Subject: Two-wheel robot car kit for schools

Hello,

We supply technology classes with teaching kits and need a small two-wheel robot car that pupils aged ten and up build, wire and program themselves. We expect to sell 300 a year, mostly in class sets.

Our lessons are written round some parts, so the robot must take them:
- an Arduino Nano, 44 x 18 mm, with two rows of 15 pins 15.24 mm apart
- an HC-SR04 ultrasonic module, board 45 x 20 mm, with two 16 mm capsules 26 mm apart
- our rechargeable 9 V blocks, 6LR61 size (48.5 x 26.5 x 17.5 mm), 650 mAh, with a USB-C socket in the base; plug grips measure up to 12.35 x 6.5 mm
- ordinary jumper wires for 2.54 mm pins, with 5 V and ground beside every signal pin.

It should also follow a line on the floor, beep, and show eight colour lights. A friendly face helps.

It runs on dry classroom floors and tables, at 0.3 m/s or more, turns on the spot, and climbs a 1-in-10 ramp. One charge must last 1.5 hours at an average of 3.5 W. Without its loose wires it must fit a storage tray space of 135 x 110 mm, and it should weigh no more than 250 g.

Pupils are not gentle. Expect 20 N on the power plug, 45 N when the Nano is pulled out, 5 N on a floor sensor's plugs, and a 20 N knock on one capsule. One obvious action must cut all power. The battery must charge in place and be changeable without dismantling the rest. Pupils have screwdrivers only; any soldering must be done before the kit reaches them.

The maker has milling, turning, laser cutting and bending, filament and resin printers and an electronics bench, with suppliers for moulding, casting, rubber parts, etched boards and hobby components.

Kind regards,
Purchasing, school kits

**Design reasoning**

**What pupils' hands do to it**

The robot's own weight is small: 250 g is 2.5 N. Hands set the strength. Pressing the Nano back in takes about as much as pulling it out, so I also take 45 N downward. The Nano sits 29.3 mm behind the axle and the tail support 46.5 mm behind it, so the tail gets 45 × 29.3/46.5 = 28 N, about 30 N with the robot's weight. The right wheel gets the larger part of the rest, up to 10.4 N, since the Nano sits 2 mm to its side.

**Fitting a 9 V block between two wheels**

The battery with its snap clip is 53.8 mm long. Lying across the robot it needs a 55 mm room, which fixes the body at 60 mm wide with 2.5 mm of wall left at each end. Two 17.5 mm tyres with 1 mm gaps make 97 mm overall.

| Choice | Taken | Alternative, and why it loses |
|---|---|---|
| Body | One open tub, boards stacked over battery and motors | All in one layer: capsules 14.1 + motors 12 + battery 17.5 + shield 58.5 + driver 43 = 145 mm, over the 135 limit |
| Battery | Across, behind the motors | Lengthwise: the charging socket in its base would face the motors or the driver board |
| Motors | Two N20 gearmotors end to end, 2 × 24 mm in 55 | Common 70 x 22 x 18 mm plastic gearmotors: lengthwise, they take the battery's place |
| Third support | Ball under the tail | Swivel caster: it flips round on reversing and pushes the tail aside |
| Motor driver | Upright across the tail, parts outward | Flat under the shield: terminal screws out of reach, heat sink shut in |

**Speed and torque**

The wheel is a stock 43 mm one, 135 mm round. At 150 rpm it gives 0.34 m/s unloaded. On the ramp the slope takes 2.5 × 0.1 = 0.25 N and I allow 0.15 N for drag. That is 0.4 × 21.5/2 = 4.3 N mm per wheel, against 20 rated and 70 at stall. A 200:1 gearbox would halve the speed to 0.17 m/s and miss the target, so the ratio is 100:1.

The wheel overhangs on the 3 mm shaft. With 10.4 N on it, bending where the flat starts is 10.4 × 10.25 = 107 N mm. Over 2.0 mm³ that is 53 MPa, easy for C45 steel, which yields above 300 MPa.

Each gearbox lies in a bed on the tub's floor. Its clamp nips the brass plates by 0.1 mm and leaves the thin can free. The shaft slots rise 11.5 mm, so the second motor can pass over the first, which is 10 mm high.

**A ball that rolls any way**

A 12 mm glass marble turns against a PTFE disc, which passes the load straight to the tub. Two ribs, 2.4 x 6 mm, carry it to the side walls: 30 × 51.6/4 = 387 N mm over both is 13 MPa, ignoring the floor. The cup only guides the marble. Its 11 mm mouth holds even an 11.7 mm one.

**Plugs that get pulled**

The shield slides into side-wall grooves from the rear, the side to which the power plug is pulled. One screw into a post on the battery's box stops it. If that post took all 45 N from the Nano, its smallest section of 29 mm² would see 1.6 MPa across the layers. The plug's 20 N bends the post most 6.2 mm below its top: 124 N mm on 5.6 × 11.2²/6 = 117 mm³, about 1 MPa.

A keeper lies over the floor sensors. Two of its legs stand between the ultrasonic board and two pillars, so a knock on a capsule passes into the pillars. The nearer one takes about 22 N, 10 mm above its narrow foot: 220 N mm on 6 × 5.6²/6 = 31 mm³, or 7 MPa.

**Power and wiring**

The clip's leads go to a barrel plug on the shield, and the driver is fed from that socket's legs. Pulling the plug cuts off the battery from everything. The bridge loses about 2 V and leaves 7, so pulse width holds the motors to 6 V. The 5 V rail carries up to 0.6 A. A linear regulator would burn about (8.3 − 5) × 0.6 = 2 W, so the shield has a step-down converter, which sits under the Nano.

Twenty-one jumpers loop freely overhead, to about 150 mm above the floor. The right motor's leads leave over the lowered rear corner, the left motor's over the driver.

**Making 300 a year**

A mould for the tub would need slides for the windows, shaft slots and grooves, and 300 a year does not carry that. Printing needs no tools, but asks for 45° undersides and short bridges.

| Piece | Material | Process | What it asks of the shape |
|---|---|---|---|
| Tub | PLA | Filament printing, floor down | Sloped groove roofs and battery roof; no supports |
| Motor clamp (2) | PLA | Filament printing, solid | Flat bearing face on the bed |
| Caster cup | PLA | Filament printing, upside down | Lip closes in gradually |
| Battery hatch | PLA | Filament printing | Flat outer face |
| Sensor keeper | PLA | Filament printing, solid, legs up | Flat top |
| Shield, driver, two sensor boards, LED stick | FR4 | Etched, placed, soldered | 1.6 mm boards, plain outlines |
| Motors, wheels, marble, disc, modules, battery, clip, buzzer | various | Bought | Pockets with 0.1 to 0.3 mm of play |

Twelve 2.2 mm tapping screws hold it together: four of 13 mm in the clamps, eight of 9.5 mm elsewhere. They cut their own thread in 1.75 mm holes, so there are no nuts to lose.

**Building and opening it**

The order is caster, motors, clamps, buzzer with its two wires, ultrasonic module, floor sensors, keeper, battery and hatch, shield, Nano, driver, wheels, LED stick and the other jumpers, and last the power plug. The leads on motors and shield come soldered, and the clip's leads come joined to the power plug, which passes up through the open end of the battery's box. The battery changes from below through two screws. The clip's lead outlet keeps the hatch from closing unless the USB-C socket is at its window.

**Check against the brief**

- Given parts and pins: met, with sockets for two rows of 15 pins 15.24 mm apart, a 45.4 mm slot and 16.4 mm seats 26 mm apart for the ultrasonic module, a 55 x 17.9 mm room for the battery, and 5 V and ground beside each digital and analog pin.
- Line, sound, lights, face: provided by two floor sensors, a buzzer and eight LEDs; the capsules are eyes over a sunken smile.
- 135 x 110 mm: met, 118.5 x 97 without loose wires.
- 250 g: in doubt. 225 g is estimated from usual module weights, but the program's parts and wires add up to about 270 g if the tub is printed solid; to be weighed. The tub must shed at least 270 − 250 = 20 g, and more if the bought parts weigh over their estimates; ribs, post and pillars stay solid, so how much the other walls can give has to be worked out.
- 0.3 m/s: 0.33 by calculation after drag. That leaves only a tenth for slower motors and a sagging battery, so it has to be measured on floor and table with the battery nearly empty; if it falls short, the robot needs faster motors.
- Turning on the spot: met, by opposite wheel speeds.
- 1-in-10 ramp: torque met; grip to be tested, since the tail ball may carry over half the weight.
- 1.5 h: 5.85 Wh/3.5 W = 1.7 h; to be tested. Driving with every LED white draws about 6.3 W and would last only 0.9 h.
- 20 N on the power plug, 45 N on the Nano, 20 N on a capsule: met by calculation, with at most 13 MPa along the layers and 7 across them. Printed PLA breaks at roughly 50 and 25.
- 5 N on a sensor's plugs: up to 34 MPa in the keeper's thin bar, if the outer plug is pulled. This is the highest stress worked out for a printed piece; to be tested, and the 2 mm bar made thicker if it cracks.
- One action cuts power: met on battery, though it is a plug and not a switch; a USB cable left in the Nano would still feed it. Question to the buyer: is a second action, pulling that cable, acceptable while programming?
- Charging in place: met by calculation, also for a full-size grip with square corners. It would catch on corner radii of 2.4 mm, so the window's corners are square. With the battery 23.5 mm behind the axle it would also graze the tyre, so the battery sits 25 mm behind. The grip's nearest corner is then √(18.8² + 12.75²) = 22.7 mm from the axle and clears the 21.5 mm tyre by 1.2 mm. The hatch still clears the caster cup by 1 mm.
- Battery change and screwdriver assembly: met.

One risk I don't accept: only the program limits a stalled motor's current; the battery's own protection is the fuse. A jammed motor could overheat, so each needs a self-resetting fuse in one lead that trips well below its 0.36 A stall current; the rating has to be tested on the ramp, where it must hold, and with a wheel held fast, where it must trip before the motor overheats.

Trade-offs I accept:
- There are no encoders, so straight running depends on matched motors.
- The LED stick hangs on its wires.
- The lower window in the right wall lies partly behind the tyre and serves nothing.
- Reaching a motor means removing driver and shield first.
- The caster cup clears the floor by only 2.2 mm, 1.9 with the smallest marble.
- Nothing supports the nose in a hard stop.
- PLA softens in a hot car.

The model below still lacks the motor fuses and the lighter tub. Both hold up its release, as does the buyer's answer on the USB cable.

design.py (build123d, millimetres) builds the pieces and their assembly, and ends with product, the parts list, where each made piece names the folder of its shop programs. Part 1 of 2:

FILE: design.py
"""Printed two-wheel teaching robot. It faces -y, its left wheel is at +x, and the origin lies on the floor under the axle."""
import math

from build123d import *


# ---- Tub
TUB_W, TUB_FRONT, TUB_REAR = 60, -23, 64
TUB_BOTTOM, TUB_RIM = 14, 62.5
WALL, FLOOR, CORNER_R, BED_CHAMFER = 2.5, 2.5, 5, 0.5
FLOOR_TOP = TUB_BOTTOM + FLOOR
SIDE_WALL, SIDE_WALL_FROM = 4.2, -7.5  # the side walls are thicker where they carry the shield
INNER = TUB_W / 2 - SIDE_WALL
LEDGE = 1  # the shield's ledges stand so far out of the walls
REAR_WALL, RIM_END, REAR_CORNER_TOP = 1.8, 58, 52.5
TAIL_W, TAIL_R, TAIL_STEP, TAIL_UPPER_W = 40, 3, 35, 48.6  # opening for the driver's parts
EYE_PITCH, EYE_Z, EYE_SEAT_R = 26, 48.3, 8.2
NOSE_W, NOSE_DEPTH, NOSE_R = 11, 2.7, 2.5
SMILE_Z, SMILE_R, SMILE_SPAN, SMILE_W, SMILE_DEPTH = 29, 6.6, 144, 4.3, 1
PORT_W, PORT_H, PORT_Z = 13.2, 7.6, (21, 37.5)  # sized for a square-cornered USB-C grip, 12.35 x 6.5 at most, and set back for it to clear the tyre
FLASH_BEHIND, FLASH_RISE, FLASH_DEPTH = 9.6, 2, 1
FLASH = [(-1.1, 3.5), (-1.7, 3.5), (-0.6, 0.9), (-2.2, 0.9), (1.1, -3.5), (1.7, -3.5), (0.6, -0.9), (2.2, -0.9)]
PLAY, LEAD_IN, RIB = 0.2, 0.5, 1.6  # printed pockets and slots
SLOT_GRIP = 1  # how far a slot covers a board's edge

# ---- Screws for plastics, 2.2, all alike but for their length
SCREW_D, SCREW_HEAD_D, SCREW_HEAD_H, SHORT_SCREW, LONG_SCREW = 2.2, 4.2, 1.8, 9.5, 13
PILOT_D, PILOT_L, CLEAR_D, BOSS_R = 1.75, 10, 2.5, 2.8

# ---- Stock 43 mm wheels for N20 motors
WHEEL_D, TYRE_W, TYRE_GAP = 43, 17.5, 1
TRACK = TUB_W + 2 * TYRE_GAP + TYRE_W
AXLE_Z = WHEEL_D / 2
TYRE_BORE, TYRE_WALL, TYRE_CROWN, TYRE_SHOULDER = 29, 2.8, 1.3, 2.4
GROOVES, GROOVE_W, GROOVE_DEPTH, GROOVE_SWING, GROOVE_WAVE = 18, 1.9, 1.2, 1.5, 20
TREAD_RIB_W, TREAD_RIB_SINK = 0.7, 0.3
TREAD_ANGLE = 3
HUB_D, HUB_W = WHEEL_D - 2 * TYRE_WALL, TYRE_W - 2 * TYRE_WALL
HUB_WALL, HUB_DISH_D, HUB_DISH, DRAFT = 1.6, 25, 1.2, 1
HUB_WEB = HUB_W / 2 - HUB_DISH - HUB_WALL  # the inner face of its disc
HUB_BOSS_D, HUB_BOSS_END, HUB_RIBS, HUB_RIB = 7, -9, 6, 1.2
HUB_CORE_D, TYRE_STRETCH = 4.8, 0.8
HUB_BORE_D, CRUSH, CRUSH_RIB_R, CRUSH_RIBS = 3.1, 0.1, 0.3, (200, 270, 340)  # ribs that the shaft crushes, 0.2 on its diameter

# ---- N20 gearmotors and their clamps
MOTOR_W, MOTOR_H, GEARBOX_L, CAN_L, CAP_L, CAN_WALL = 12, 10, 9, 14, 1, 0.5
MOTOR_L = GEARBOX_L + CAN_L + CAP_L
MOTOR_FACE = TUB_W / 2 - WALL
MOTOR_TOP = AXLE_Z + MOTOR_H / 2
SHAFT_D, SHAFT_FLAT, SHAFT_L, BUSH_D, BUSH_L = 3, 2.5, 10, 4, 0.7
PLATE, PLATE_Z, PILLAR_AT = 0.7, (-9, -5.2, -0.7), (4.6, 3.6)
GEAR_MODULE, PINION_TEETH, WHEEL_TEETH = 0.13, 12, 38  # four like stages, 100.6 : 1
STAGE = WHEEL_TEETH / PINION_TEETH
PINION_R, GEAR_R = (GEAR_MODULE * teeth / 2 - 0.02 for teeth in (PINION_TEETH, WHEEL_TEETH))
LAY_AT = Vector(GEAR_MODULE * (PINION_TEETH + WHEEL_TEETH) / 2, 0).rotate(Axis.Z, -30)  # the pin of the first and third gear
GEAR_PIN_D, ROTOR_SHAFT_D, RUNNING = 0.8, 1, 0.04
TAG_X, TAG_L, TAG_W, TAG_T, COMMUTATOR_R = 4, 1.6, 1.5, 0.3, 1.2
HUB_BORE_END = MOTOR_FACE + SHAFT_L - TRACK / 2  # the hub stops on the shaft's end
SHAFT_SLOT_RISE = 11.5  # the second motor goes in above the first, then drops into its pocket
POCKET = MOTOR_W / 2 + PLAY
CLAMP_NIP, MOTOR_END_PLAY = 0.1, 0.3  # a clamp nips the gearbox's brass plates by so much, and then seats on the bed
BED_TOP, BED_HALF, GEARBOX_X = MOTOR_TOP - CLAMP_NIP, 11.2, MOTOR_FACE - GEARBOX_L
CLAMP_T, CLAMP_R, CLAMP_SLIDE = 5, 2, 3  # it goes down beside the shield's ledge, then slides out into the wall's recess
CLAMP_SCREWS = [(22.2, s * 8.6) for s in (1, -1)]

# ---- Tail caster
CASTER_Y, CASTER_D, CASTER_LIP_Z, CASTER_EDGE_R = 46.5, 20, 2.2, 1.2
BALL_D, BALL_PLAY, CASTER_MOUTH = 12, 0.3, 11  # a glass marble, 11.7 to 12.3
PAD_D, PAD_T = 14, 3.2  # the PTFE disc that the marble turns against; it stands out of the cup and locates this in the floor
PAD_PLAY = 0.5  # under the disc's edge, so that the cup seats on the floor alone
CASTER_EAR_X, CASTER_EAR_W, CASTER_EAR_T = 13.5, 7, 2.5
CASTER_SCREWS = [(s * CASTER_EAR_X, 0) for s in (1, -1)]
CASTER_RIB, CASTER_RIB_H, CASTER_RIB_PITCH = 2.4, 6, 12

# ---- Battery, its box and hatch, and buzzer
BATTERY_L, BATTERY_H, BATTERY_T, STUD_H, STUD_PITCH = 48.5, 26.5, 17.5, 3, 12.7  # IEC 6LR61
BATTERY_Y, BATTERY_Z, STUD_D = 25, sum(PORT_Z) / 2, (5.8, 8.4)  # between the tyre, which the charging grip must pass, and the caster
BAY_W, BAY_EAVES = BATTERY_T + 2 * PLAY, BATTERY_Z + BATTERY_H / 2 - 1  # the roof's 45 degree slopes pass just over the battery's round edges
BAY_L = TUB_W - 2 * WALL  # for the longest cell with its clip on; both ends are sunk into the side walls
BOX_SLOPE, BOX_ROOF_END = 4, 15.5  # open above the clip, so that the barrel plug passes
HATCH_T, HATCH_LAP, HATCH_EAR_R = 2, 1.5, 3.2
HATCH_SCREWS = [(s * 12, -s * 13.3) for s in (1, -1)]
CLIP_T, CLIP_W, CLIP_H, CLIP_GAP = 7.5, 13, 25, 0.8  # hard-shell snap clip, measured over its studs
CLIP_NOSE_W, CLIP_NOSE_L = 5, 3  # the leads' outlet; pointing down it keeps the hatch from closing, so the battery fits only socket up
BUZZER_D, BUZZER_H, BUZZER_PINS, BUZZER_Y, SOUND_HOLE = 12, 9.6, 7.6, -14, 4

# ---- Boards and headers
PCB, PITCH, PIN, PIN_HOLE = 1.6, 2.54, 0.64, 1
PIN_GRIP = PIN - 0.02  # the square hole that a pin is pressed into
HEADER_H, PIN_OUT, PIN_TAIL = 2.5, 6, 3
HOUSING_W, HOUSING_L, JUMPER_D, LEAD_D = 2.5, 12.5, 1.4, 1.2

# Shield, in the robot's x and y
SHIELD_W, SHIELD_FRONT, SHIELD_TAB, SHIELD_REAR, SHIELD_TOP = 54, -6, -7.5, 51, 60.3
SHIELD_TAB_X = (-21.5, 11.5)
SHIELD_HOLES, SHIELD_HOLE_D = [(8.9, -4.2), (-19, -4.2), (24.1, 46.6), (-24.1, 47.9)], 3.2  # Arduino Uno pattern
SHIELD_SCREW = (10, BATTERY_Y)  # between the Nano and the pin blocks, into a post on the battery's box
UNO_X, UNO_ROWS = 24.1, [(1, -1.6, 8), (1, 20.2, 8), (-1, -1.6, 6), (-1, 16.2, 6)]  # side, first y, holes
DIGITAL_X, DIGITAL_Y, BLOCK_PITCH = 14.2, -3, 13.3  # signal pin of D0; supply and ground lie further out
ANALOG_X, ANALOG_Y = -19.3, 20.1  # signal pin of A0; supply and ground lie further in
SERIAL_AT, I2C_AT, POWER_AT = (3.8, 0.2), (-1.3, 0.2), (-7.6, 1.5)
NANO_X, NANO_Y, NANO_W, NANO_L, NANO_ROWS, NANO_PINS = -2, 29.3, 17.8, 44, 15.24, 15
SOCKET_H = 8.8
JACK_X, JACK_FACE, JACK_W, JACK_H, JACK_L, JACK_AXIS = -16.3, 53.5, 9, 11, 14, 6.5
JACK_LEGS, JACK_HOLE = [(0, -13.5), (0, -7.5), (-4.7, -10.5)], 2.6
BARREL_D, BARREL_BORE, BARREL_L = 5.5, 2.1, 9.5  # 5.5 x 2.1 plug, centre positive
PLUG_D, PLUG_L, PLUG_TAIL_D, PLUG_TAIL_L, PLUG_GAP = 9, 19, 5.5, 11, 1
RESET_AT, SHIELD_CAP_AT, SHIELD_DIODE_AT = (-23.8, 36), (-16.4, 27.6), (-16.4, 33.4)
CONVERTER_AT, COIL_AT, BOOST_CAP_AT = (-5.5, 29.3), (-0.5, 29.3), (-5.5, 32)  # the 5 V converter, under the Nano
CONVERTER_CAPS = [(-5.5, 25.8), (-0.5, 25.3), (-0.5, 23.2)]  # one at its input, two at its output

# Driver, seen from behind, about its middle
DRIVER_W, DRIVER_Y, DRIVER_Z, DRIVER_HOLE_PITCH, DRIVER_HOLE_D = 43, 60.4, 40, 36.8, 3
DRIVER_SCREW = (DRIVER_HOLE_PITCH / 2, DRIVER_Z - DRIVER_HOLE_PITCH / 2)  # in the robot's x and z: the lower left hole
TERMINAL_PITCH, TERMINAL_DEPTH, TERMINAL_H, TERMINAL_HOLE, TERMINAL_PORT_Z = 5, 7.6, 10, 1.3, 3.2
SUPPLY_AT, OUTPUT_AT, LOGIC_AT, LINK_AT = (7, 17.2), (17.5, 5.6), (-8.3, 17.8), (8.2, 9)
DRIVER_CAPS, REGULATOR_AT, FIRST_DIODE, DIODE_PITCH = [(6.6, 2), (-7.2, 10)], (-7, 1.2), (16.6, -1.7), 3.7
CHIP_V, CHIP_W, CHIP_T, CHIP_Z, CHIP_TAB_T, CHIP_HOLE_Z = -14.2, 20, 4.5, (4.5, 15.2, 22), 1.6, 19.2  # Multiwatt 15
CHIP_LEGS = [((7 - k) * PITCH / 2, 4.5 if k % 2 else 9.6) for k in range(15)]  # from the back of the tab
SINK_W, SINK_L, SINK_BASE, SINK_BOSS, SINK_FLANGE, SINK_FIN_H, SINK_WALL = 23, 25, 1, 2.5, 6.3, 8.9, 0.8
SINK_FINS, SINK_FIN_TIP = (2.7, 7.1), 0.6
SINK_PINS, SINK_PIN_D, SINK_PIN_GRIP, SINK_SLIT = [(s * 9.1, -1.6) for s in (1, -1)], 1.1, 6, 0.8  # solder pins in keyhole channels
CHIP_HOLE_D, CHIP_SEAT_D, FLAT_HEAD_D, FLAT_HEAD_RIM = 3.7, 4.9, 5.5, 0.3

# Ultrasonic module, floor sensors, LED stick
SONAR_W, SONAR_H, SONAR_Y, CAPSULE_D, CAPSULE_L, CAPSULE_MOUTH = 45, 20, -19, 16, 12.5, 13
SONAR_GUIDE_TOP, SONAR_PLAY, SONAR_LIP, SONAR_LIP_W = 46.5, 0.1, 1, 2.5  # lips over its top corners
SENSOR_W, SENSOR_L, SENSOR_X, SENSOR_Y, SENSOR_Z, SENSOR_SLOT_TOP = 14, 32, 20, -15, 35.7, 48
LAMP_X, LAMP_LEG_V, LAMP_AXIS, LAMP_D, LAMP_L, LAMP_FLANGE, LAMP_STAND_OFF = 3, -13.8, 0.25, 2.9, 4.5, 3.2, 4
KEEPER_Z = SENSOR_Z + SENSOR_L / 2 + PLAY  # its underside, on the pillars between the floor sensors
KEEPER_T, KEEPER_W, KEEPER_FRONT, KEEPER_LEG, KEEPER_LEG_X, KEEPER_LEG_END = 2, 44, -15.7, 4, 7.5, 40
KEEPER_SCREWS, PILLAR_FRONT = [(s * 9.6, -11.6) for s in (1, -1)], -14.4
STICK_L, STICK_W, STICK_LEDS, STICK_LED_PITCH, STICK_FIRST_LED = 60, 10, 8, 6.9, (-21.8, 1.2)
STICK_HOLES, STICK_HOLE_D = [(STICK_FIRST_LED[0] + k * STICK_LED_PITCH, -3) for k in (1.5, 5.5)], 2
STICK_AT, STICK_YAW, STICK_PITCH, STICK_ROLL = (23.2, 28.6, 86.1), -94.5, -15.7, 64.6
ANGLED_SET_BACK = 4  # from a board's edge to the holes of its angled header

UP = (Align.CENTER, Align.CENTER, Align.MIN)
DOWN = (Align.CENTER, Align.CENTER, Align.MAX)


def block(x0, x1, y0, y1, z0, z1, mode=Mode.ADD):
    """A box between two corners, in the part being built."""
    with Locations(((x0 + x1) / 2, (y0 + y1) / 2, (z0 + z1) / 2)):
        Box(abs(x1 - x0), abs(y1 - y0), abs(z1 - z0), mode=mode)


def grid(columns, rows, at=(0, 0), pitch=PITCH):
    """Pin places about a middle, column by column."""
    return [(at[0] + (i - (columns - 1) / 2) * pitch, at[1] + (j - (rows - 1) / 2) * pitch) for i in range(columns) for j in range(rows)]


def pocket(x0, x1, y0, y1, z0, z1):
    """A pocket or slot that is open at the top, with a lead-in."""
    block(x0, x1, y0, y1, z0, z1, Mode.SUBTRACT)
    mouth = Face.make_rect(abs(x1 - x0) + 2 * LEAD_IN, abs(y1 - y0) + 2 * LEAD_IN, Plane(((x0 + x1) / 2, (y0 + y1) / 2, z1)))
    extrude(mouth, amount=LEAD_IN, dir=(0, 0, -1), taper=45, mode=Mode.SUBTRACT)


def pilot_holes(planes):
    """Holes for the 2.2 screws, each along its plane's z, with a lead-in."""
    with Locations(planes):
        Cylinder(PILOT_D / 2, PILOT_L, align=UP, mode=Mode.SUBTRACT)
        Cone(CLEAR_D / 2, PILOT_D / 2, LEAD_IN, align=UP, mode=Mode.SUBTRACT)


# ======================================================== Printed pieces
def make_tub():
    length, middle, half = TUB_REAR - TUB_FRONT, (TUB_FRONT + TUB_REAR) / 2, TUB_W / 2
    front_in, rear_in = TUB_FRONT + WALL, TUB_REAR - REAR_WALL
    with BuildPart() as tub:
        # shell
        with BuildSketch(Plane.XY.offset(TUB_BOTTOM)):
            with Locations((0, middle)):
                RectangleRounded(TUB_W, length, CORNER_R)
        extrude(amount=TUB_RIM - TUB_BOTTOM)
        chamfer(tub.edges().group_by(Axis.Z)[0], BED_CHAMFER)
        with BuildSketch(Plane.XY.offset(FLOOR_TOP)) as room:
            side = [(half - WALL, front_in), (half - WALL, SIDE_WALL_FROM), (INNER, SIDE_WALL_FROM), (INNER, rear_in)]
            Polygon(*side, *[(-x, y) for x, y in reversed(side)], align=None)
            fillet(room.vertices().group_by(Axis.Y)[0] + room.vertices().group_by(Axis.Y)[-1], CORNER_R - WALL)
        extrude(amount=TUB_RIM - FLOOR_TOP, mode=Mode.SUBTRACT)

        # face: seats for the 16 mm capsules, the notch between them, the smile
        front = Plane.XZ.offset(-TUB_FRONT)
        with BuildSketch(front):
            with Locations((0, EYE_Z - EYE_SEAT_R)):
                RectangleRounded(EYE_PITCH + 2 * EYE_SEAT_R, TUB_RIM, EYE_SEAT_R, align=(Align.CENTER, Align.MIN))
            with Locations((0, EYE_Z - EYE_SEAT_R - NOSE_DEPTH)):
                RectangleRounded(NOSE_W, 4 * NOSE_R, NOSE_R, align=(Align.CENTER, Align.MIN))
        extrude(amount=-WALL, mode=Mode.SUBTRACT)
        with BuildSketch(front):
            with BuildLine(mode=Mode.PRIVATE):
                smile = CenterArc((0, SMILE_Z), SMILE_R, -90 - SMILE_SPAN / 2, SMILE_SPAN)
            SlotArc(smile, SMILE_W)
        extrude(amount=-SMILE_DEPTH, mode=Mode.SUBTRACT)

        # right wall: two windows on the battery's base, each with a sunken flash; it is charged through the upper one, the lower lies behind the tyre
        right = Plane.YZ.offset(-half)
        with BuildSketch(right):
            with Locations([(BATTERY_Y, z) for z in PORT_Z]):
                Rectangle(PORT_W, PORT_H)
        extrude(amount=SIDE_WALL, mode=Mode.SUBTRACT)
        with BuildSketch(right):
            with Locations([(BATTERY_Y + FLASH_BEHIND, z + FLASH_RISE) for z in PORT_Z]):
                Polygon(*FLASH, align=None)
        extrude(amount=FLASH_DEPTH, mode=Mode.SUBTRACT)

        # tail: lowered corners, posts with the slot for the 43 mm driver, stepped opening
        block(-half, half, RIM_END, TUB_REAR, REAR_CORNER_TOP, TUB_RIM, Mode.SUBTRACT)
        for s in (1, -1):
            block(s * (DRIVER_W / 2 - SLOT_GRIP), s * TAIL_UPPER_W / 2, RIM_END, rear_in, FLOOR_TOP, REAR_CORNER_TOP)
            block(s * TAIL_UPPER_W / 2, s * INNER, DRIVER_Y - PLAY, rear_in, FLOOR_TOP, REAR_CORNER_TOP)
        with BuildSketch(Plane.XZ.offset(-TUB_REAR)):
            with Locations((0, FLOOR_TOP)):
                RectangleRounded(TAIL_W, TUB_RIM, TAIL_R, align=(Align.CENTER, Align.MIN))
            with Locations((0, TAIL_STEP)):
                Rectangle(TAIL_UPPER_W, TUB_RIM, align=(Align.CENTER, Align.MIN))
        extrude(amount=REAR_WALL, mode=Mode.SUBTRACT)
        pocket(-DRIVER_W / 2 - PLAY, DRIVER_W / 2 + PLAY, DRIVER_Y - PLAY, rear_in, DRIVER_Z - DRIVER_W / 2, REAR_CORNER_TOP)
        with BuildSketch(Plane.YZ):
            Polygon((rear_in, TAIL_STEP - 2 * LEAD_IN), (rear_in + 2 * LEAD_IN, TAIL_STEP), (rear_in, TAIL_STEP), align=None)
        extrude(amount=DRIVER_W / 2 + PLAY, both=True, mode=Mode.SUBTRACT)

        # boss for the driver's screw, and room for its head
        x, z = DRIVER_SCREW
        with BuildSketch(Plane.YZ.offset(x)) as boss:
            with Locations((DRIVER_Y, FLOOR_TOP)):
                Rectangle(PILOT_L, z + BOSS_R + LEAD_IN - FLOOR_TOP, align=(Align.MAX, Align.MIN))
            chamfer(boss.vertices().group_by(Axis.Y)[-1], LEAD_IN)
        extrude(amount=BOSS_R, both=True)
        with Locations(Plane((x, rear_in, z), z_dir=(0, 1, 0))):
            Cylinder(SCREW_HEAD_D / 2 + 2 * PLAY, REAR_WALL, align=UP, mode=Mode.SUBTRACT)

        # ledges and grooves for the shield, 45 degrees where they overhang
        back, low, ledge = SHIELD_W / 2 + PLAY, SHIELD_TOP - PCB, INNER - LEDGE
        with BuildSketch(Plane.XZ.offset(-RIM_END)):
            Polygon((INNER, low), (ledge, low), (ledge, low - RIB), (INNER, low - RIB - LEDGE), align=None)
            mirror(about=Plane.YZ)
        extrude(amount=RIM_END - SIDE_WALL_FROM)
        groove = [(back, low), (back, SHIELD_TOP + PLAY / 2), (INNER, SHIELD_TOP + PLAY / 2 + back - INNER)]
        with BuildSketch(Plane.XZ.offset(-RIM_END)):
            Polygon(*groove, *[(-x, z) for x, z in reversed(groove)], align=None)
        extrude(amount=RIM_END - SHIELD_FRONT + PLAY, mode=Mode.SUBTRACT)
        with BuildSketch(Plane.YZ):
            Polygon((RIM_END, low), (RIM_END - 4 * LEAD_IN, low), (RIM_END, low - LEAD_IN), align=None)
        extrude(amount=back, both=True, mode=Mode.SUBTRACT)

        # box for the 6LR61 block, open below; it ties the side walls together and carries the shield's post
        box_front, box_top = BATTERY_Y - BAY_W / 2 - RIB, BAY_EAVES + BOX_SLOPE + RIB
        with BuildSketch(Plane.YZ) as box:
            with Locations((BATTERY_Y, FLOOR_TOP)):
                Rectangle(BAY_W + 2 * RIB, box_top - FLOOR_TOP, align=(Align.CENTER, Align.MIN))
            chamfer(box.vertices().group_by(Axis.Y)[-1], BOX_SLOPE + RIB / 2)
        extrude(amount=INNER, both=True)
        with BuildSketch(Plane.YZ.offset(SHIELD_SCREW[0])):
            Polygon((box_front, BAY_EAVES), (2 * BATTERY_Y - box_front, BAY_EAVES), (SHIELD_SCREW[1] + BOSS_R, low), (SHIELD_SCREW[1] - BOSS_R, low), align=None)
        extrude(amount=BOSS_R, both=True)
        with BuildSketch(Plane.YZ) as bay:
            with Locations((BATTERY_Y, TUB_BOTTOM)):
                Rectangle(BAY_W, box_top - RIB - TUB_BOTTOM, align=(Align.CENTER, Align.MIN))
            chamfer(bay.vertices().group_by(Axis.Y)[-1], BOX_SLOPE)
        extrude(amount=BAY_L / 2, both=True, mode=Mode.SUBTRACT)
        block(BOX_ROOF_END, INNER, BATTERY_Y - BAY_W / 2, BATTERY_Y + BAY_W / 2, BAY_EAVES, box_top, Mode.SUBTRACT)
        mouth = Face.make_rect(BAY_L + 2 * LEAD_IN, BAY_W + 2 * LEAD_IN, Plane((0, BATTERY_Y, TUB_BOTTOM)))
        extrude(mouth, amount=LEAD_IN, taper=45, mode=Mode.SUBTRACT)

        # beds for two 12 x 10 gearboxes; the motors' cans lie free between them
        for s in (1, -1):
            block(s * (GEARBOX_X - 1), s * MOTOR_FACE, -BED_HALF, box_front, FLOOR_TOP, BED_TOP)
        pocket(-INNER + LEAD_IN, INNER - LEAD_IN, -POCKET, POCKET, FLOOR_TOP, BED_TOP)
        roof = MOTOR_TOP + SHAFT_SLOT_RISE + PLAY
        recess = [(MOTOR_FACE, FLOOR_TOP), (MOTOR_FACE, roof), (INNER, roof + MOTOR_FACE - INNER)]
        with BuildSketch(Plane.XZ):
            Polygon(*recess, *[(-x, z) for x, z in reversed(recess)], align=None)
        extrude(amount=POCKET, both=True, mode=Mode.SUBTRACT)
        stop = MOTOR_FACE - MOTOR_L - MOTOR_END_PLAY
        block(-stop, stop, -POCKET, POCKET, FLOOR_TOP, FLOOR_TOP + 2)
        with BuildSketch(Plane.YZ):
            with Locations((0, AXLE_Z + SHAFT_SLOT_RISE / 2)):
                SlotCenterToCenter(SHAFT_SLOT_RISE, BUSH_D + 2 * PLAY, rotation=90)
        extrude(amount=half, both=True, mode=Mode.SUBTRACT)

        # two pillars, tied to the front wall: the ultrasonic board stands on them, they guide the floor sensors and carry the keeper
        shelf, sonar_top, cheek = EYE_Z - SONAR_H / 2, EYE_Z + SONAR_H / 2, SONAR_Y - SONAR_PLAY
        inside, outside = SENSOR_X - SENSOR_W / 2 - PLAY, SENSOR_X + SENSOR_W / 2 + PLAY
        y0, y1 = SENSOR_Y - PLAY, SENSOR_Y + PCB + PLAY
        for x, y in KEEPER_SCREWS:
            s = math.copysign(1, x)
            block(x - s * BOSS_R, s * (inside + SLOT_GRIP), front_in, y + BOSS_R, FLOOR_TOP, shelf)
            block(x - s * BOSS_R, s * (inside + SLOT_GRIP), PILLAR_FRONT, y + BOSS_R, shelf, KEEPER_Z)
            block(s * (outside - SLOT_GRIP), s * (half - WALL), y0 - RIB, -BED_HALF, FLOOR_TOP, SENSOR_SLOT_TOP)
            block(s * (SONAR_W / 2 + PLAY), s * (half - WALL), front_in, y0 - RIB, FLOOR_TOP, SONAR_GUIDE_TOP)
            pocket(0, s * (SONAR_W / 2 + PLAY), cheek, y0 - RIB, shelf, SONAR_GUIDE_TOP)
            pocket(s * inside, s * outside, y0, y1, SENSOR_Z - SENSOR_L / 2, SENSOR_SLOT_TOP)
            for top in (shelf, KEEPER_Z):  # the pillar's front cheek ends lower than its rear one
                pocket(s * inside, s * SENSOR_X, y0, y1, SENSOR_Z, top)

        # ribs behind the front wall, with lips over the ultrasonic board's top corners
        lip = sonar_top + SONAR_PLAY
        with BuildSketch(*[Plane.YZ.offset(s * (SONAR_W / 2 - SLOT_GRIP + SONAR_LIP_W / 2)) for s in (1, -1)]):
            Polygon((front_in, FLOOR_TOP), (cheek, FLOOR_TOP), (cheek, lip), (cheek + SONAR_LIP, lip + SONAR_LIP),
                    (cheek + SONAR_LIP - LEAD_IN, lip + SONAR_LIP + LEAD_IN), (front_in, lip + SONAR_LIP + LEAD_IN), align=None)
        extrude(amount=SONAR_LIP_W / 2, both=True)

        # windows for the floor sensors' lamps, buzzer ring and sound hole
        with BuildSketch(Plane.XY.offset(TUB_BOTTOM)):
            with Locations([(s * SENSOR_X, SENSOR_Y + PCB + LAMP_AXIS) for s in (1, -1)]):
                SlotCenterToCenter(2 * LAMP_X, LAMP_FLANGE + 3 * PLAY)
        extrude(amount=FLOOR, mode=Mode.SUBTRACT)
        buzzer_top = FLOOR_TOP + BUZZER_H
        with Locations((0, BUZZER_Y, FLOOR_TOP)):
            Cylinder(BUZZER_D / 2 + PLAY + RIB, BUZZER_H, align=UP)
            Cylinder(BUZZER_D / 2 + PLAY, BUZZER_H, align=UP, mode=Mode.SUBTRACT)
            Cylinder(SOUND_HOLE / 2, BUZZER_H, align=DOWN, mode=Mode.SUBTRACT)
        with Locations((0, BUZZER_Y, buzzer_top)):
            Cone(BUZZER_D / 2 + PLAY, BUZZER_D / 2 + PLAY + LEAD_IN, LEAD_IN, align=DOWN, mode=Mode.SUBTRACT)

        # seat for the caster's disc, and ribs that lead its load to the side walls
        with BuildSketch(Plane.XY.offset(FLOOR_TOP)):
            with Locations((0, CASTER_Y)):
                Rectangle(CASTER_RIB, CASTER_RIB_PITCH)
                with GridLocations(1, CASTER_RIB_PITCH, 1, 2):
                    Rectangle(2 * INNER, CASTER_RIB)
        extrude(amount=CASTER_RIB_H)
        with Locations((0, CASTER_Y, TUB_BOTTOM)):
            Cylinder(PAD_D / 2 + PLAY, BALL_D + PAD_T - TUB_BOTTOM, align=UP, mode=Mode.SUBTRACT)
            Cone(PAD_D / 2 + PLAY + LEAD_IN, PAD_D / 2 + PLAY, LEAD_IN, align=UP, mode=Mode.SUBTRACT)

        # bosses on the floor and all pilot holes
        from_below = [(x, middle + y, TUB_BOTTOM) for middle, places in ((CASTER_Y, CASTER_SCREWS), (BATTERY_Y, HATCH_SCREWS)) for x, y in places]
        with Locations([(x, y, FLOOR_TOP) for x, y, _ in from_below]):
            Cylinder(BOSS_R + 2 * PLAY, TUB_BOTTOM + PILOT_L - FLOOR_TOP, align=UP)
        from_above = [(s * x, y, BED_TOP) for s in (1, -1) for x, y in CLAMP_SCREWS] + [(*at, KEEPER_Z) for at in KEEPER_SCREWS] + [(*SHIELD_SCREW, low)]
        pilot_holes([Plane(at) for at in from_below] + [Plane(at, z_dir=(0, 0, -1)) for at in from_above]
                    + [Plane((DRIVER_SCREW[0], DRIVER_Y, DRIVER_SCREW[1]), z_dir=(0, -1, 0))])
    return tub.part


def make_motor_clamp():
    """Bears on the three plates of one gearbox, clear of the motor's can; its nose locates it in the wall's recess"""
    with BuildPart() as clamp:
        with BuildSketch() as plan:
            with Locations((GEARBOX_X, 0)):
                RectangleRounded(INNER - PLAY - GEARBOX_X, 2 * BED_HALF, CLAMP_R, align=(Align.MIN, Align.CENTER))
                Rectangle(GEARBOX_L - PLAY, MOTOR_W, align=(Align.MIN, Align.CENTER))
            chamfer(plan.vertices().group_by(Axis.X)[-1], LEAD_IN)
        extrude(amount=CLAMP_T)
        with Locations([(x, y, CLAMP_T) for x, y in CLAMP_SCREWS]):
            Hole(CLEAR_D / 2)
    return clamp.part


def make_sensor_keeper():
    """Lies over both floor sensors. Two legs hold the ultrasonic board forward under its lips; the third stands on the buzzer, between its plugs"""
    housings, sonar_back = SENSOR_Y + PCB - PLAY, SONAR_Y + PCB + SONAR_PLAY
    with BuildPart() as keeper:
        block(-KEEPER_W / 2, KEEPER_W / 2, KEEPER_FRONT, housings, 0, KEEPER_T)
        block(-KEEPER_LEG_X, KEEPER_LEG_X, KEEPER_FRONT, KEEPER_FRONT + KEEPER_LEG, 0, KEEPER_T)
        with BuildSketch():
            with Locations([(x, KEEPER_FRONT) for x, _ in KEEPER_SCREWS]):
                RectangleRounded(2 * BOSS_R, KEEPER_SCREWS[0][1] + BOSS_R - KEEPER_FRONT, 1, align=(Align.CENTER, Align.MIN))
        extrude(amount=KEEPER_T)
        end, pillar = KEEPER_LEG_END - KEEPER_Z, PILLAR_FRONT - SONAR_PLAY
        with BuildSketch(*[Plane.YZ.offset(s * KEEPER_LEG_X) for s in (1, -1)]):
            Polygon((sonar_back, KEEPER_T), (sonar_back, end + 3 * LEAD_IN), (sonar_back + 2 * LEAD_IN, end), (pillar - LEAD_IN, end),
                    (pillar, end + LEAD_IN), (pillar, KEEPER_T), align=None)
        extrude(amount=KEEPER_LEG / 2, both=True)
        key = (BUZZER_PINS - HOUSING_W) / 2 - PLAY
        block(-key, key, KEEPER_FRONT, KEEPER_FRONT + KEEPER_LEG, FLOOR_TOP + BUZZER_H - KEEPER_Z, 0)
        chamfer(keeper.edges().group_by(Axis.Z)[0], LEAD_IN)
        with Locations([(x, y, KEEPER_T) for x, y in KEEPER_SCREWS]):
            Hole(CLEAR_D / 2)
    return keeper.part


def make_battery_hatch():
    """Shuts the battery's box from below, either way round; the battery stands on its plug"""
    with BuildPart() as hatch:
        with BuildSketch():
            RectangleRounded(BAY_L + 2 * LEAD_IN, BAY_W + 2 * HATCH_LAP, 1)
            for x, y in HATCH_SCREWS:
                SlotCenterPoint((x, y / 2), (x, y), 2 * HATCH_EAR_R)
        extrude(amount=-HATCH_T)
        chamfer(hatch.edges().group_by(Axis.Z)[0], BED_CHAMFER)
        Box(BAY_L - 2 * PLAY, BAY_W - 2 * PLAY, BATTERY_Z - BATTERY_H / 2 - TUB_BOTTOM, align=UP)
        chamfer(hatch.edges().group_by(Axis.Z)[-1], LEAD_IN)
        with Locations(HATCH_SCREWS):
            Hole(CLEAR_D / 2)
    return hatch.part


def make_caster_cup():
    """Its origin is the ball's lowest point; the ball and its PTFE disc go in from above, and the tub's floor shuts them in."""
    bore, ball_z, seat = BALL_D / 2 + BALL_PLAY, BALL_D / 2, PAD_D / 2 + PLAY
    shoulder = BALL_D + PLAY - PAD_PLAY
    with BuildPart() as cup:
        with BuildSketch(Plane.XY.offset(TUB_BOTTOM)):
            SlotCenterToCenter(2 * CASTER_EAR_X, CASTER_EAR_W)
        extrude(amount=-CASTER_EAR_T)
        with Locations((0, 0, CASTER_LIP_Z)):
            Cylinder(CASTER_D / 2, TUB_BOTTOM - CASTER_LIP_Z, align=UP)
        fillet(cup.edges().group_by(Axis.Z)[0], CASTER_EDGE_R)
        with BuildSketch(Plane.XZ):
            Polygon((0, CASTER_LIP_Z), (CASTER_MOUTH / 2, CASTER_LIP_Z), (CASTER_MOUTH / 2, CASTER_LIP_Z + 0.3), (bore, ball_z - 2),
                    (bore, shoulder - (seat - bore)), (seat, shoulder), (seat, TUB_BOTTOM - LEAD_IN), (seat + LEAD_IN, TUB_BOTTOM),
                    (0, TUB_BOTTOM), align=None)
        revolve(axis=Axis.Z, mode=Mode.SUBTRACT)
        with Locations([(x, y, TUB_BOTTOM) for x, y in CASTER_SCREWS]):
            Hole(CLEAR_D / 2)
    return cup.part


# ======================================================== Stock wheel, about z, its outer face up
def tyre_section(radius):
    """Half a cut through the tyre, crowned to that radius."""
    half = TYRE_W / 2
    with BuildSketch(Plane.XZ) as section:
        with BuildLine():
            ThreePointArc((radius - TYRE_CROWN, -half), (radius, 0), (radius - TYRE_CROWN, half))
            Polyline((radius - TYRE_CROWN, half), (TYRE_BORE / 2, half), (TYRE_BORE / 2, -half), (radius - TYRE_CROWN, -half))
        make_face()
        fillet(section.vertices().group_by(Axis.X)[-1], TYRE_SHOULDER - (WHEEL_D / 2 - radius) * 1.5)
        fillet(section.vertices().group_by(Axis.X)[0], 0.5)
    return section.sketch


def make_tyre():
    radius = WHEEL_D / 2
    wave = [(GROOVE_SWING * math.sin(math.tau * k / 8), GROOVE_WAVE * k / 8) for k in range(-4, 5)]
    with BuildPart(mode=Mode.PRIVATE) as grooves:
        with BuildSketch(Plane.YZ.offset(radius + 1)):
            with BuildLine():
                flanks = [Spline([(t + s * GROOVE_W / 2, z) for t, z in wave]) for s in (1, -1)]
                for end in (0, 1):
                    Line(flanks[0] @ end, flanks[1] @ end)
            make_face()
        extrude(amount=-(TYRE_WALL + 1.5))
        revolve(tyre_section(radius - GROOVE_DEPTH), Axis.Z, mode=Mode.SUBTRACT)
        Cylinder(radius - TREAD_RIB_SINK, TREAD_RIB_W, mode=Mode.SUBTRACT)
    with BuildPart() as tyre:
        revolve(tyre_section(radius), Axis.Z)
        with PolarLocations(0, GROOVES, start_angle=TREAD_ANGLE):
            add(grooves.part, mode=Mode.SUBTRACT)
        Cylinder((HUB_D - TYRE_STRETCH) / 2, HUB_W, mode=Mode.SUBTRACT)
    return tyre.part


def make_hub():
    half, slope = HUB_W / 2, math.tan(math.radians(DRAFT))
    web, rim, core_end = HUB_WEB, HUB_D / 2, HUB_BORE_END + HUB_WALL
    with BuildPart() as hub:
        with BuildSketch(Plane.XZ) as section:
            Polygon((0, HUB_BOSS_END), (HUB_BOSS_D / 2 - slope * (web - HUB_BOSS_END), HUB_BOSS_END), (HUB_BOSS_D / 2, web),
                    (rim - HUB_WALL - slope * HUB_W, web), (rim - HUB_WALL, -half), (rim, -half), (rim - slope * HUB_W, half),
                    (HUB_DISH_D / 2 + HUB_DISH, half), (HUB_DISH_D / 2, half - HUB_DISH), (HUB_CORE_D / 2, half - HUB_DISH),
                    (HUB_CORE_D / 2 - slope * (half - core_end), core_end), (0, core_end), align=None)
            fillet([v for v in section.vertices() if abs(v.Y - web) < 0.01 or (v.Y > half - 0.01 and v.X > rim - 1) or (abs(v.Y - core_end) < 0.01 and v.X > 0)], 0.6)
        revolve(axis=Axis.Z)
        with BuildSketch(Plane.XY.offset(web)):
            with PolarLocations((rim + HUB_BOSS_D / 2 - HUB_WALL) / 2, HUB_RIBS):
                Rectangle(rim - HUB_BOSS_D / 2, HUB_RIB)
        extrude(amount=-half, taper=DRAFT)
        roots = hub.edges().filter_by(GeomType.LINE).filter_by_position(Axis.Z, web - 0.01, web + 0.01)
        fillet(roots, 0.4)
        # D bore for the N20 shaft, 3 with 2.5 across the flat; the ribs press the two flats together
        with BuildSketch(Plane.XY.offset(HUB_BOSS_END)):
            Circle(HUB_BORE_D / 2)
            split(bisect_by=Plane.XZ.offset(SHAFT_D / 2 - SHAFT_FLAT), keep=Keep.TOP)
            with Locations([Vector(SHAFT_D / 2 - CRUSH + CRUSH_RIB_R, 0).rotate(Axis.Z, angle) for angle in CRUSH_RIBS]):
                Circle(CRUSH_RIB_R, mode=Mode.SUBTRACT)
        extrude(amount=HUB_BORE_END - HUB_BOSS_END, mode=Mode.SUBTRACT)
        with Locations((0, 0, HUB_BOSS_END)):
            Cone(SHAFT_D / 2 + LEAD_IN, SHAFT_D / 2 - LEAD_IN - 0.1, 2 * LEAD_IN + 0.1, align=UP, mode=Mode.SUBTRACT)
    return hub.part


# ======================================================== N20 gearmotor, shaft along +z from the gearbox's face
def can_section(inset=0.0):
    with BuildSketch() as section:
        Circle(MOTOR_W / 2 - inset)
        Rectangle(MOTOR_W, MOTOR_H - 2 * inset, mode=Mode.INTERSECT)
    return section.sketch


def rod(radius, z0, z1, at=(0, 0), mode=Mode.ADD):
    with Locations((*at, z0)):
        Cylinder(radius, z1 - z0, align=UP, mode=mode)


def make_motor_can():
    with BuildPart() as can:
        extrude(Pos(Z=-GEARBOX_L) * can_section(), amount=-CAN_L)
        extrude(Pos(Z=-GEARBOX_L - CAN_WALL) * can_section(CAN_WALL), amount=-CAN_L, mode=Mode.SUBTRACT)
        rod(1.5, -GEARBOX_L - 1.5, -GEARBOX_L)  # sintered bush
        Hole(ROTOR_SHAFT_D / 2 + RUNNING)
    return can.part


def make_motor_magnet():
    with BuildPart() as magnet:
        extrude(Pos(Z=-11) * can_section(CAN_WALL), amount=-9)
        Hole(3.9)
        split(bisect_by=Plane.YZ.offset(1.8))
    return magnet.part


def make_motor_cap():
    with BuildPart() as cap:
        extrude(Pos(Z=-MOTOR_L) * can_section(), amount=CAP_L)
        rod(2.5, -MOTOR_L - 1, -MOTOR_L)
        Hole(ROTOR_SHAFT_D / 2 + RUNNING)
        with Locations([(s * TAG_X, 0, -MOTOR_L) for s in (1, -1)]):
            Box(TAG_T, TAG_W, CAP_L, align=UP, mode=Mode.SUBTRACT)
    return cap.part


def make_motor_brush():
    """A solder tag that passes through the cap, and its leaf on the commutator."""
    inner, outer, leaf = TAG_X - TAG_T / 2, TAG_X + TAG_T / 2, (-22.6, -21.6)
    with BuildPart() as brush:
        block(inner, outer, -TAG_W / 2, TAG_W / 2, -MOTOR_L - TAG_L, leaf[1])
        block(inner, outer, 0, COMMUTATOR_R, *leaf)
        block(-0.8, outer, COMMUTATOR_R, COMMUTATOR_R + 0.1, *leaf)
    return brush.part


def make_motor_rotor():
    with BuildPart() as rotor:
        with BuildSketch(Plane.XY.offset(-12)):
            Circle(3.7)
            with PolarLocations(3.2, 3):
                Rectangle(3, 0.8, mode=Mode.SUBTRACT)
        extrude(amount=-7.5)
        rod(2.8, -20.5, -10.6)  # winding heads
        rod(COMMUTATOR_R, -22.9, -20.5)
        rod(ROTOR_SHAFT_D / 2, -MOTOR_L - 0.8, -8.2)
        rod(PINION_R, -8.2, -7.2)
    return rotor.part


def make_gearbox_frame():
    with BuildPart() as frame:
        with BuildSketch(*[Plane.XY.offset(z) for z in PLATE_Z]):
            RectangleRounded(MOTOR_W, MOTOR_H, 0.6)
        extrude(amount=PLATE)
        for s in (1, -1):
            rod(1, -GEARBOX_L, 0, (s * PILLAR_AT[0], s * PILLAR_AT[1]))
            rod(0.8, -PLATE, 0, (s * 4.5, 0), Mode.SUBTRACT)  # M1.6, 9 apart, unused
        rod(GEAR_PIN_D / 2, -GEARBOX_L, 0, (LAY_AT.X, LAY_AT.Y))
        rod(BUSH_D / 2, 0, BUSH_L)
        rod(SHAFT_D / 2 + RUNNING, -PLATE, BUSH_L, mode=Mode.SUBTRACT)
        Hole(PINION_R + RUNNING)
    return frame.part


def make_first_gear():
    with BuildPart() as gear:
        rod(GEAR_R, -8.2, -7.4)
        rod(PINION_R, -7.4, -5.3)
        Hole(GEAR_PIN_D / 2 + RUNNING)
    return gear.part


def make_second_gear():
    with BuildPart() as gear:
        rod(GEAR_R, -7.1, -6.1)
        rod(1.2, -6.1, -5.3)
        rod(PINION_R, -5.3, -3.4)
    return gear.part


def make_third_gear():
    with BuildPart() as gear:
        rod(GEAR_R, -4.4, -3.5)
        rod(PINION_R, -3.5, -0.8)
        Hole(GEAR_PIN_D / 2 + RUNNING)
    return gear.part


def make_output_shaft():
    with BuildPart() as shaft:
        rod(GEAR_R, -3.3, -0.8)
        rod(SHAFT_D / 2, -0.8, SHAFT_L)
        chamfer(shaft.edges().group_by(Axis.Z)[-1], 0.3)
        block(-SHAFT_D, SHAFT_D, SHAFT_FLAT - SHAFT_D / 2, SHAFT_D, 2, SHAFT_L, Mode.SUBTRACT)
        rod(SHAFT_D / 2 + 0.4, BUSH_L + 0.1, BUSH_L + 0.4)  # retaining ring
    return shaft.part


# ======================================================== Headers and housings; z = 0 is the board's top
def header_body(columns, rows):
    with BuildPart() as body:
        with BuildSketch():
            with Locations(grid(columns, rows)):
                Rectangle(PITCH, PITCH)
            with Locations([p for p in grid(columns + 1, rows + 1) if abs(p[0]) > (columns - 0.5) * PITCH / 2 or abs(p[1]) > (rows - 0.5) * PITCH / 2]):
                Rectangle(0.5, 0.5, rotation=45, mode=Mode.SUBTRACT)
            with Locations(grid(columns, rows)):
                Rectangle(PIN_GRIP, PIN_GRIP, mode=Mode.SUBTRACT)
        extrude(amount=HEADER_H)
    return body.part


def header_pins(columns, rows):
    with BuildPart() as pins:
        with Locations([(x, y, -PIN_TAIL) for x, y in grid(columns, rows)]):
            Box(PIN, PIN, PIN_TAIL + HEADER_H + PIN_OUT, align=UP)
    return pins.part


def angled_body(poles):
    """An angled header at a board's edge, its pins along +y."""
    with BuildPart() as body:
        Box(poles * PITCH, HEADER_H, PITCH, align=(Align.CENTER, Align.MAX, Align.MIN))
        with Locations([(x, 0, PITCH / 2) for x, _ in grid(poles, 1)]):
            Box(PIN_GRIP, 2 * HEADER_H, PIN_GRIP, mode=Mode.SUBTRACT)
    return body.part


def angled_pins(poles):
    with BuildPart() as pins:
        for x, _ in grid(poles, 1):
            block(x - PIN / 2, x + PIN / 2, -ANGLED_SET_BACK, PIN_OUT, (PITCH - PIN) / 2, (PITCH + PIN) / 2)
            with Locations((x, -ANGLED_SET_BACK, (PITCH + PIN) / 2)):
                Box(PIN, PIN, PITCH / 2 + PCB + 1.2, align=DOWN)
    return pins.part


def make_jumper_housing():
    """Crimp socket for a 0.64 square pin, mouth at z = 0."""
    with BuildPart() as housing:
        Box(HOUSING_W, HOUSING_W, HOUSING_L, align=UP)
        Box(PIN_GRIP, PIN_GRIP, PIN_OUT + 0.5, align=UP, mode=Mode.SUBTRACT)
        with Locations((0, 0, HOUSING_L)):
            Box(1.8, 1.8, 3, align=DOWN, mode=Mode.SUBTRACT)
        block(-0.7, 0.7, -HOUSING_W / 2, -HOUSING_W / 2 + 0.3, 4, 9, Mode.SUBTRACT)  # latch window
    return housing.part


def make_socket_strip():
    with BuildPart() as strip:
        Box(PITCH, NANO_PINS * PITCH + 0.4, SOCKET_H, align=UP)
        with Locations([(x, y, SOCKET_H) for x, y in grid(1, NANO_PINS)]):
            Box(PIN_GRIP, PIN_GRIP, PIN_OUT + 0.5, align=DOWN, mode=Mode.SUBTRACT)
        with Locations(grid(1, NANO_PINS)):
            Box(PIN, 0.4, PIN_TAIL, align=DOWN)
    return strip.part


def bare_board(outline, holes):
    """A board from its outline and its holes as (diameter, places)."""
    with BuildPart() as board:
        with BuildSketch():
            add(outline)
            for diameter, places in holes:
                with Locations(places):
                    Circle(diameter / 2, mode=Mode.SUBTRACT)
        extrude(amount=PCB)
    return board.part


# ======================================================== Shield
def digital_pin(number, row):
    """row 0 is the signal, 1 the supply, 2 ground."""
    return DIGITAL_X + row * PITCH, DIGITAL_Y + number // 4 * BLOCK_PITCH + number % 4 * PITCH

def analog_pin(number, row):
    return ANALOG_X + row * PITCH, ANALOG_Y - number * PITCH


DIGITAL_BLOCKS = [(DIGITAL_X + PITCH, DIGITAL_Y + k * BLOCK_PITCH + 1.5 * PITCH) for k in range(4)]
ANALOG_BLOCK = (ANALOG_X + PITCH, ANALOG_Y - 3.5 * PITCH)
SOCKETS = [(NANO_X + s * NANO_ROWS / 2, NANO_Y) for s in (1, -1)]
UNO_HOLES = [[(s * UNO_X, y + k * PITCH) for k in range(count)] for s, y, count in UNO_ROWS]
JACK_PINS = [(JACK_X + x, JACK_FACE + y) for x, y in JACK_LEGS]
SHIELD_OUTLINE = [(-SHIELD_W / 2, SHIELD_FRONT), (SHIELD_TAB_X[0] - 1.5, SHIELD_FRONT), (SHIELD_TAB_X[0], SHIELD_TAB), (SHIELD_TAB_X[1], SHIELD_TAB),
                  (SHIELD_TAB_X[1] + 1.5, SHIELD_FRONT), (SHIELD_W / 2, SHIELD_FRONT), (SHIELD_W / 2, SHIELD_REAR), (-SHIELD_W / 2, SHIELD_REAR)]


def make_shield_board():
    pins = [p for at in DIGITAL_BLOCKS for p in grid(3, 4, at)] + grid(3, 8, ANALOG_BLOCK) + grid(1, 4, SERIAL_AT) + grid(1, 4, I2C_AT) + grid(2, 3, POWER_AT)
    pins += [p for at in SOCKETS for p in grid(1, NANO_PINS, at)] + [p for row in UNO_HOLES for p in row]
    return bare_board(Polygon(*SHIELD_OUTLINE, align=None), [(SHIELD_HOLE_D, SHIELD_HOLES), (CLEAR_D, [SHIELD_SCREW]), (PIN_HOLE, pins), (JACK_HOLE, JACK_PINS)])


def make_barrel_jack():
    """DC-005 socket for a 5.5 x 2.1 plug; its mouth at y = 0 faces +y."""
    with BuildPart() as jack:
        block(-JACK_W / 2, JACK_W / 2, -3.5, 0, 0, JACK_H)
        block(-4, 4, -JACK_L, 0, 0, JACK_AXIS)
        with Locations(Plane.XZ.shift_origin((0, 0, JACK_AXIS))):
            Cylinder(4, JACK_L, align=UP)
            Cylinder(BARREL_D / 2 + 0.3, BARREL_L, align=UP, mode=Mode.SUBTRACT)
            with Locations((0, 0, 1.5)):
                Cylinder(BARREL_BORE / 2 + 0.01, BARREL_L, align=UP)
        for x, y in JACK_LEGS[:2]:
            block(x - 1, x + 1, y - 0.2, y + 0.2, -PIN_TAIL, 0)
        x, y = JACK_LEGS[2]
        block(x - 0.2, x + 0.2, y - 1, y + 1, -PIN_TAIL, 4)
        block(x, -4, y - 1, y + 1, 3.6, 4)
    return jack.part


def make_barrel_plug():
    """Along z; the barrel points to -z from the grip's face."""
    with BuildPart() as plug:
        with BuildSketch(Plane.XZ) as section:
            Polygon((0, 0), (PLUG_D / 2, 0), (PLUG_D / 2, PLUG_L / 2), (PLUG_D / 2 - 0.6, PLUG_L), (PLUG_D / 2 - 1, PLUG_L),
                    (PLUG_TAIL_D / 2, PLUG_L + PLUG_TAIL_L), (0, PLUG_L + PLUG_TAIL_L), align=None)
            fillet(section.vertices().filter_by_position(Axis.X, PLUG_D / 2 - 0.1, PLUG_D).sort_by(Axis.Y)[0], 1)
        revolve(axis=Axis.Z)
        for k in range(4):  # slots of the bend relief
            with Locations(Pos(Z=PLUG_L + 2 + 2.5 * k) * Rot(Z=90 * k)):
                with Locations((0, PLUG_D / 2), (0, -PLUG_D / 2)):
                    Box(PLUG_D, 5, 1.2, mode=Mode.SUBTRACT)
        rod(1.7, PLUG_L + PLUG_TAIL_L - 2, PLUG_L + PLUG_TAIL_L, mode=Mode.SUBTRACT)
        rod(BARREL_D / 2, -BARREL_L - PLUG_GAP, 0)
        rod(BARREL_BORE / 2, -BARREL_L - PLUG_GAP, -PLUG_GAP, mode=Mode.SUBTRACT)
    return plug.part


def make_reset_switch():
    with BuildPart() as switch:
        Box(3.5, 6, 1.8, align=UP)
        Box(1, 8.4, 0.3, align=UP)
    return switch.part


def make_reset_button():
    with BuildPart() as button:
        block(-0.75, 0.75, -1.5, 1.5, 1.8, 2.6)
    return button.part


def capacitor(diameter, height):
    """A surface-mount electrolytic on its base plate, whose cut corners mark the plus lead, at +x."""
    with BuildPart() as can:
        rod(diameter / 2, 0, height)
        fillet(can.edges().group_by(Axis.Z)[-1], 0.5)
        with BuildSketch() as base:
            Rectangle(diameter + 0.3, diameter + 0.3)
            chamfer(base.vertices().group_by(Axis.X)[-1], 1.2)
        extrude(amount=0.8)
    return can.part


def make_diode():
    """DO-214AC, along x."""
    with BuildPart() as diode:
        Box(4.3, 2.6, 2.1, align=UP)
        chamfer(diode.edges().group_by(Axis.Z)[-1], 0.2)
        Box(5.2, 1.4, 1.1, align=UP)
    return diode.part


def make_converter_chip():
    """AP63205 in TSOT-26."""
    with BuildPart() as chip:
        Box(2.9, 1.6, 1, align=UP)
        with GridLocations(0.95, 1, 3, 1):
            Box(0.4, 2.8, 0.2, align=UP)
    return chip.part


def make_converter_coil():
    with BuildPart() as coil:
        Box(5, 5, 3, align=UP)
        chamfer(coil.edges().filter_by(Axis.Z), 0.8)
    return coil.part


def make_converter_capacitor():
    with BuildPart() as block_capacitor:
        Box(3.2, 1.6, 1.6, align=UP)
    return block_capacitor.part


def make_boost_capacitor():
    with BuildPart() as block_capacitor:
        Box(1.6, 0.8, 0.8, align=UP)
    return block_capacitor.part


# ======================================================== Arduino Nano, underside at z = 0, USB to +y
NANO_PLACES = [p for s in (1, -1) for p in grid(1, NANO_PINS, (s * NANO_ROWS / 2, 0))]
NANO_ICSP, NANO_MCU, NANO_RESET, NANO_LAMPS, NANO_RESONATOR = (0, -19.4), (0, 6.3), (0, -4.4), (0, -8.6), (4.6, -0.3)


def make_nano_board():
    corners = [(x * NANO_ROWS / 2, y * (NANO_L / 2 - 1.5)) for x in (1, -1) for y in (1, -1)]
    return bare_board(Rectangle(NANO_W, NANO_L), [(PIN_HOLE, NANO_PLACES + grid(3, 2, NANO_ICSP)), (1.6, corners)])


def make_nano_chips():
    with BuildPart() as chips:
        with Locations([(s * NANO_ROWS / 2, 0) for s in (1, -1)]):
            Box(PITCH, NANO_PINS * PITCH, HEADER_H, align=DOWN)
        with Locations((*NANO_ICSP, PCB)):
            Box(3 * PITCH, 2 * PITCH, HEADER_H, align=UP)
        with Locations(NANO_PLACES + grid(3, 2, NANO_ICSP)):
            Box(PIN, PIN, 12, mode=Mode.SUBTRACT)
        with Locations((*NANO_MCU, PCB)):
            Box(7, 7, 1.2, rotation=(0, 0, 45), align=UP)
        with Locations((*NANO_RESET, PCB + 1.4)):
            Cylinder(0.9, 0.6, align=UP)
        block(-2.6, 2.6, NANO_L / 2 - 5, NANO_L / 2 + 0.7, PCB + 1.6, PCB + 2.9)  # the USB socket's tongue
        block(-2, 2, 2, 12, -1.5, 0)  # USB bridge
        block(-3.2, 3.2, -14, -10.5, -1.6, 0)  # regulator
    return chips.part


def make_nano_metal():
    with BuildPart() as metal:
        with Locations([(x, y, PCB + 1.6) for x, y in NANO_PLACES]):
            Box(PIN, PIN, PCB + 1.6 + HEADER_H + PIN_OUT, align=DOWN)
        with Locations([(x, y, PCB) for x, y in NANO_PLACES]):
            Cone(0.95, 0.5, 1, align=UP)
        with Locations([(x, y, -1) for x, y in grid(3, 2, NANO_ICSP)]):
            Box(PIN, PIN, 1 + PCB + HEADER_H + PIN_OUT, align=UP)
        with Locations(Pos(*NANO_MCU, PCB) * Rot(Z=45)):
            with PolarLocations(4, 4):
                with GridLocations(1, 0.8, 1, 8):
                    Box(1, 0.35, 0.6, align=UP)
        with Locations((*NANO_RESET, PCB)):
            Box(4, 3, 1.4, align=UP)
        with Locations((*NANO_RESONATOR, PCB)):
            Box(3.2, 1.3, 0.9, rotation=(0, 0, 45), align=UP)
        # mini USB B socket
        with BuildSketch(Plane.XZ.offset(-NANO_L / 2 - 1.5)) as shell:
            with Locations((0, PCB + 2)):
                Rectangle(7.7, 4)
            chamfer(shell.vertices().group_by(Axis.Y)[0], 0.8)
        extrude(amount=9.2)
        extrude(offset(shell.sketch, -0.4, mode=Mode.PRIVATE), amount=6.5, mode=Mode.SUBTRACT)
        with BuildSketch(Plane.XY.offset(PCB + 4)):  # the slits round its three springs
            with Locations(grid(2, 1, (0, NANO_L / 2 - 1.3), 5.2)):
                Rectangle(1.3, 3.6)
                with Locations((0, -0.3)):
                    Rectangle(0.6, 3, mode=Mode.SUBTRACT)
            with Locations((0, NANO_L / 2 - 2.1)):
                Trapezoid(2.9, 4.4, 84, rotation=180)
                with Locations((0, 0.4)):
                    Trapezoid(2.1, 3.6, 84, rotation=180, mode=Mode.SUBTRACT)
        extrude(amount=-0.4, mode=Mode.SUBTRACT)
        with Locations([(0, y, PCB) for _, y in grid(1, 2, (0, NANO_L / 2 - 3.7), 5.5)]):  # its solder feet
            Box(9.9, 1.6, 0.4, align=UP)
    return metal.part


def make_nano_lamps():
    with BuildPart() as lamps:
        with Locations([(x, y, PCB) for x, y in grid(4, 1, NANO_LAMPS, 3.3)]):
            Box(1.25, 2, 0.8, align=UP)
    return lamps.part


# ======================================================== Driver
DRIVER_HOLES = grid(2, 2, pitch=DRIVER_HOLE_PITCH)
OUTPUT_PINS = {s: grid(1, 2, (s * OUTPUT_AT[0], OUTPUT_AT[1]), TERMINAL_PITCH) for s in (1, -1)}
SUPPLY_PINS = grid(3, 1, SUPPLY_AT, TERMINAL_PITCH)
DIODES = [(s * FIRST_DIODE[0], FIRST_DIODE[1] - k * DIODE_PITCH) for s in (1, -1) for k in range(4)]
CHIP_PINS = [(u, CHIP_V + v) for u, v in CHIP_LEGS]
SINK_HOLES = [(u, CHIP_V + v) for u, v in SINK_PINS]


def make_driver_board():
    return bare_board(Rectangle(DRIVER_W, DRIVER_W), [(DRIVER_HOLE_D, DRIVER_HOLES), (TERMINAL_HOLE, SUPPLY_PINS + OUTPUT_PINS[1] + OUTPUT_PINS[-1] + SINK_HOLES),
                                                      (PIN_HOLE, CHIP_PINS + grid(6, 1, LOGIC_AT) + grid(2, 1, LINK_AT))])


def make_bridge_body():
    """L298N; the back of its tab lies at y = 0."""
    with BuildPart() as body:
        block(-CHIP_W / 2, CHIP_W / 2, CHIP_TAB_T, CHIP_T, CHIP_Z[0], CHIP_Z[1])
        chamfer(body.edges().group_by(Axis.Y)[-1], 0.4)
    return body.part


def make_bridge_frame():
    """Its tab and fifteen legs."""
    with BuildPart() as frame:
        block(-CHIP_W / 2, CHIP_W / 2, 0, CHIP_TAB_T, CHIP_Z[0], CHIP_Z[2])
        chamfer(frame.edges().filter_by(Axis.Y).group_by(Axis.Z)[-1], 2.2)
        with Locations(Plane((0, CHIP_TAB_T, CHIP_HOLE_Z), z_dir=(0, 1, 0))):
            CounterSinkHole(CHIP_HOLE_D / 2, CHIP_SEAT_D / 2, counter_sink_angle=90)
        for u, v in CHIP_LEGS:
            with BuildSketch(Plane.YZ.offset(u)):
                Polygon((2.4, CHIP_Z[0]), (2.4, 3), (v - 0.25, 1.8), (v - 0.25, -PIN_TAIL), (v + 0.25, -PIN_TAIL), (v + 0.25, 2.2), (2.9, 3.4), (2.9, CHIP_Z[0]), align=None)
            extrude(amount=0.33, both=True)
    return frame.part


def make_regulator_body():
    """78M05 in TO-252, its legs toward +x."""
    with BuildPart() as body:
        block(-3.9, 2.3, -3.25, 3.25, 0.5, 2.3)
        chamfer(body.edges().group_by(Axis.Z)[-1], 0.2)
    return body.part


def make_regulator_frame():
    with BuildPart() as frame:
        block(-4.9, 2.3, -2.7, 2.7, 0, 0.5)
        with BuildSketch(*[Plane.XZ.offset(y) for y in (-2.3, 2.3)]):
            Polygon((2.3, 0.9), (3.2, 0.9), (3.9, 0), (5.6, 0), (5.6, 0.5), (4.2, 0.5), (3.5, 1.4), (2.3, 1.4), align=None)
        extrude(amount=0.4, both=True)
        block(2.3, 3.2, -0.4, 0.4, 0.9, 1.4)  # the cropped middle leg
    return frame.part
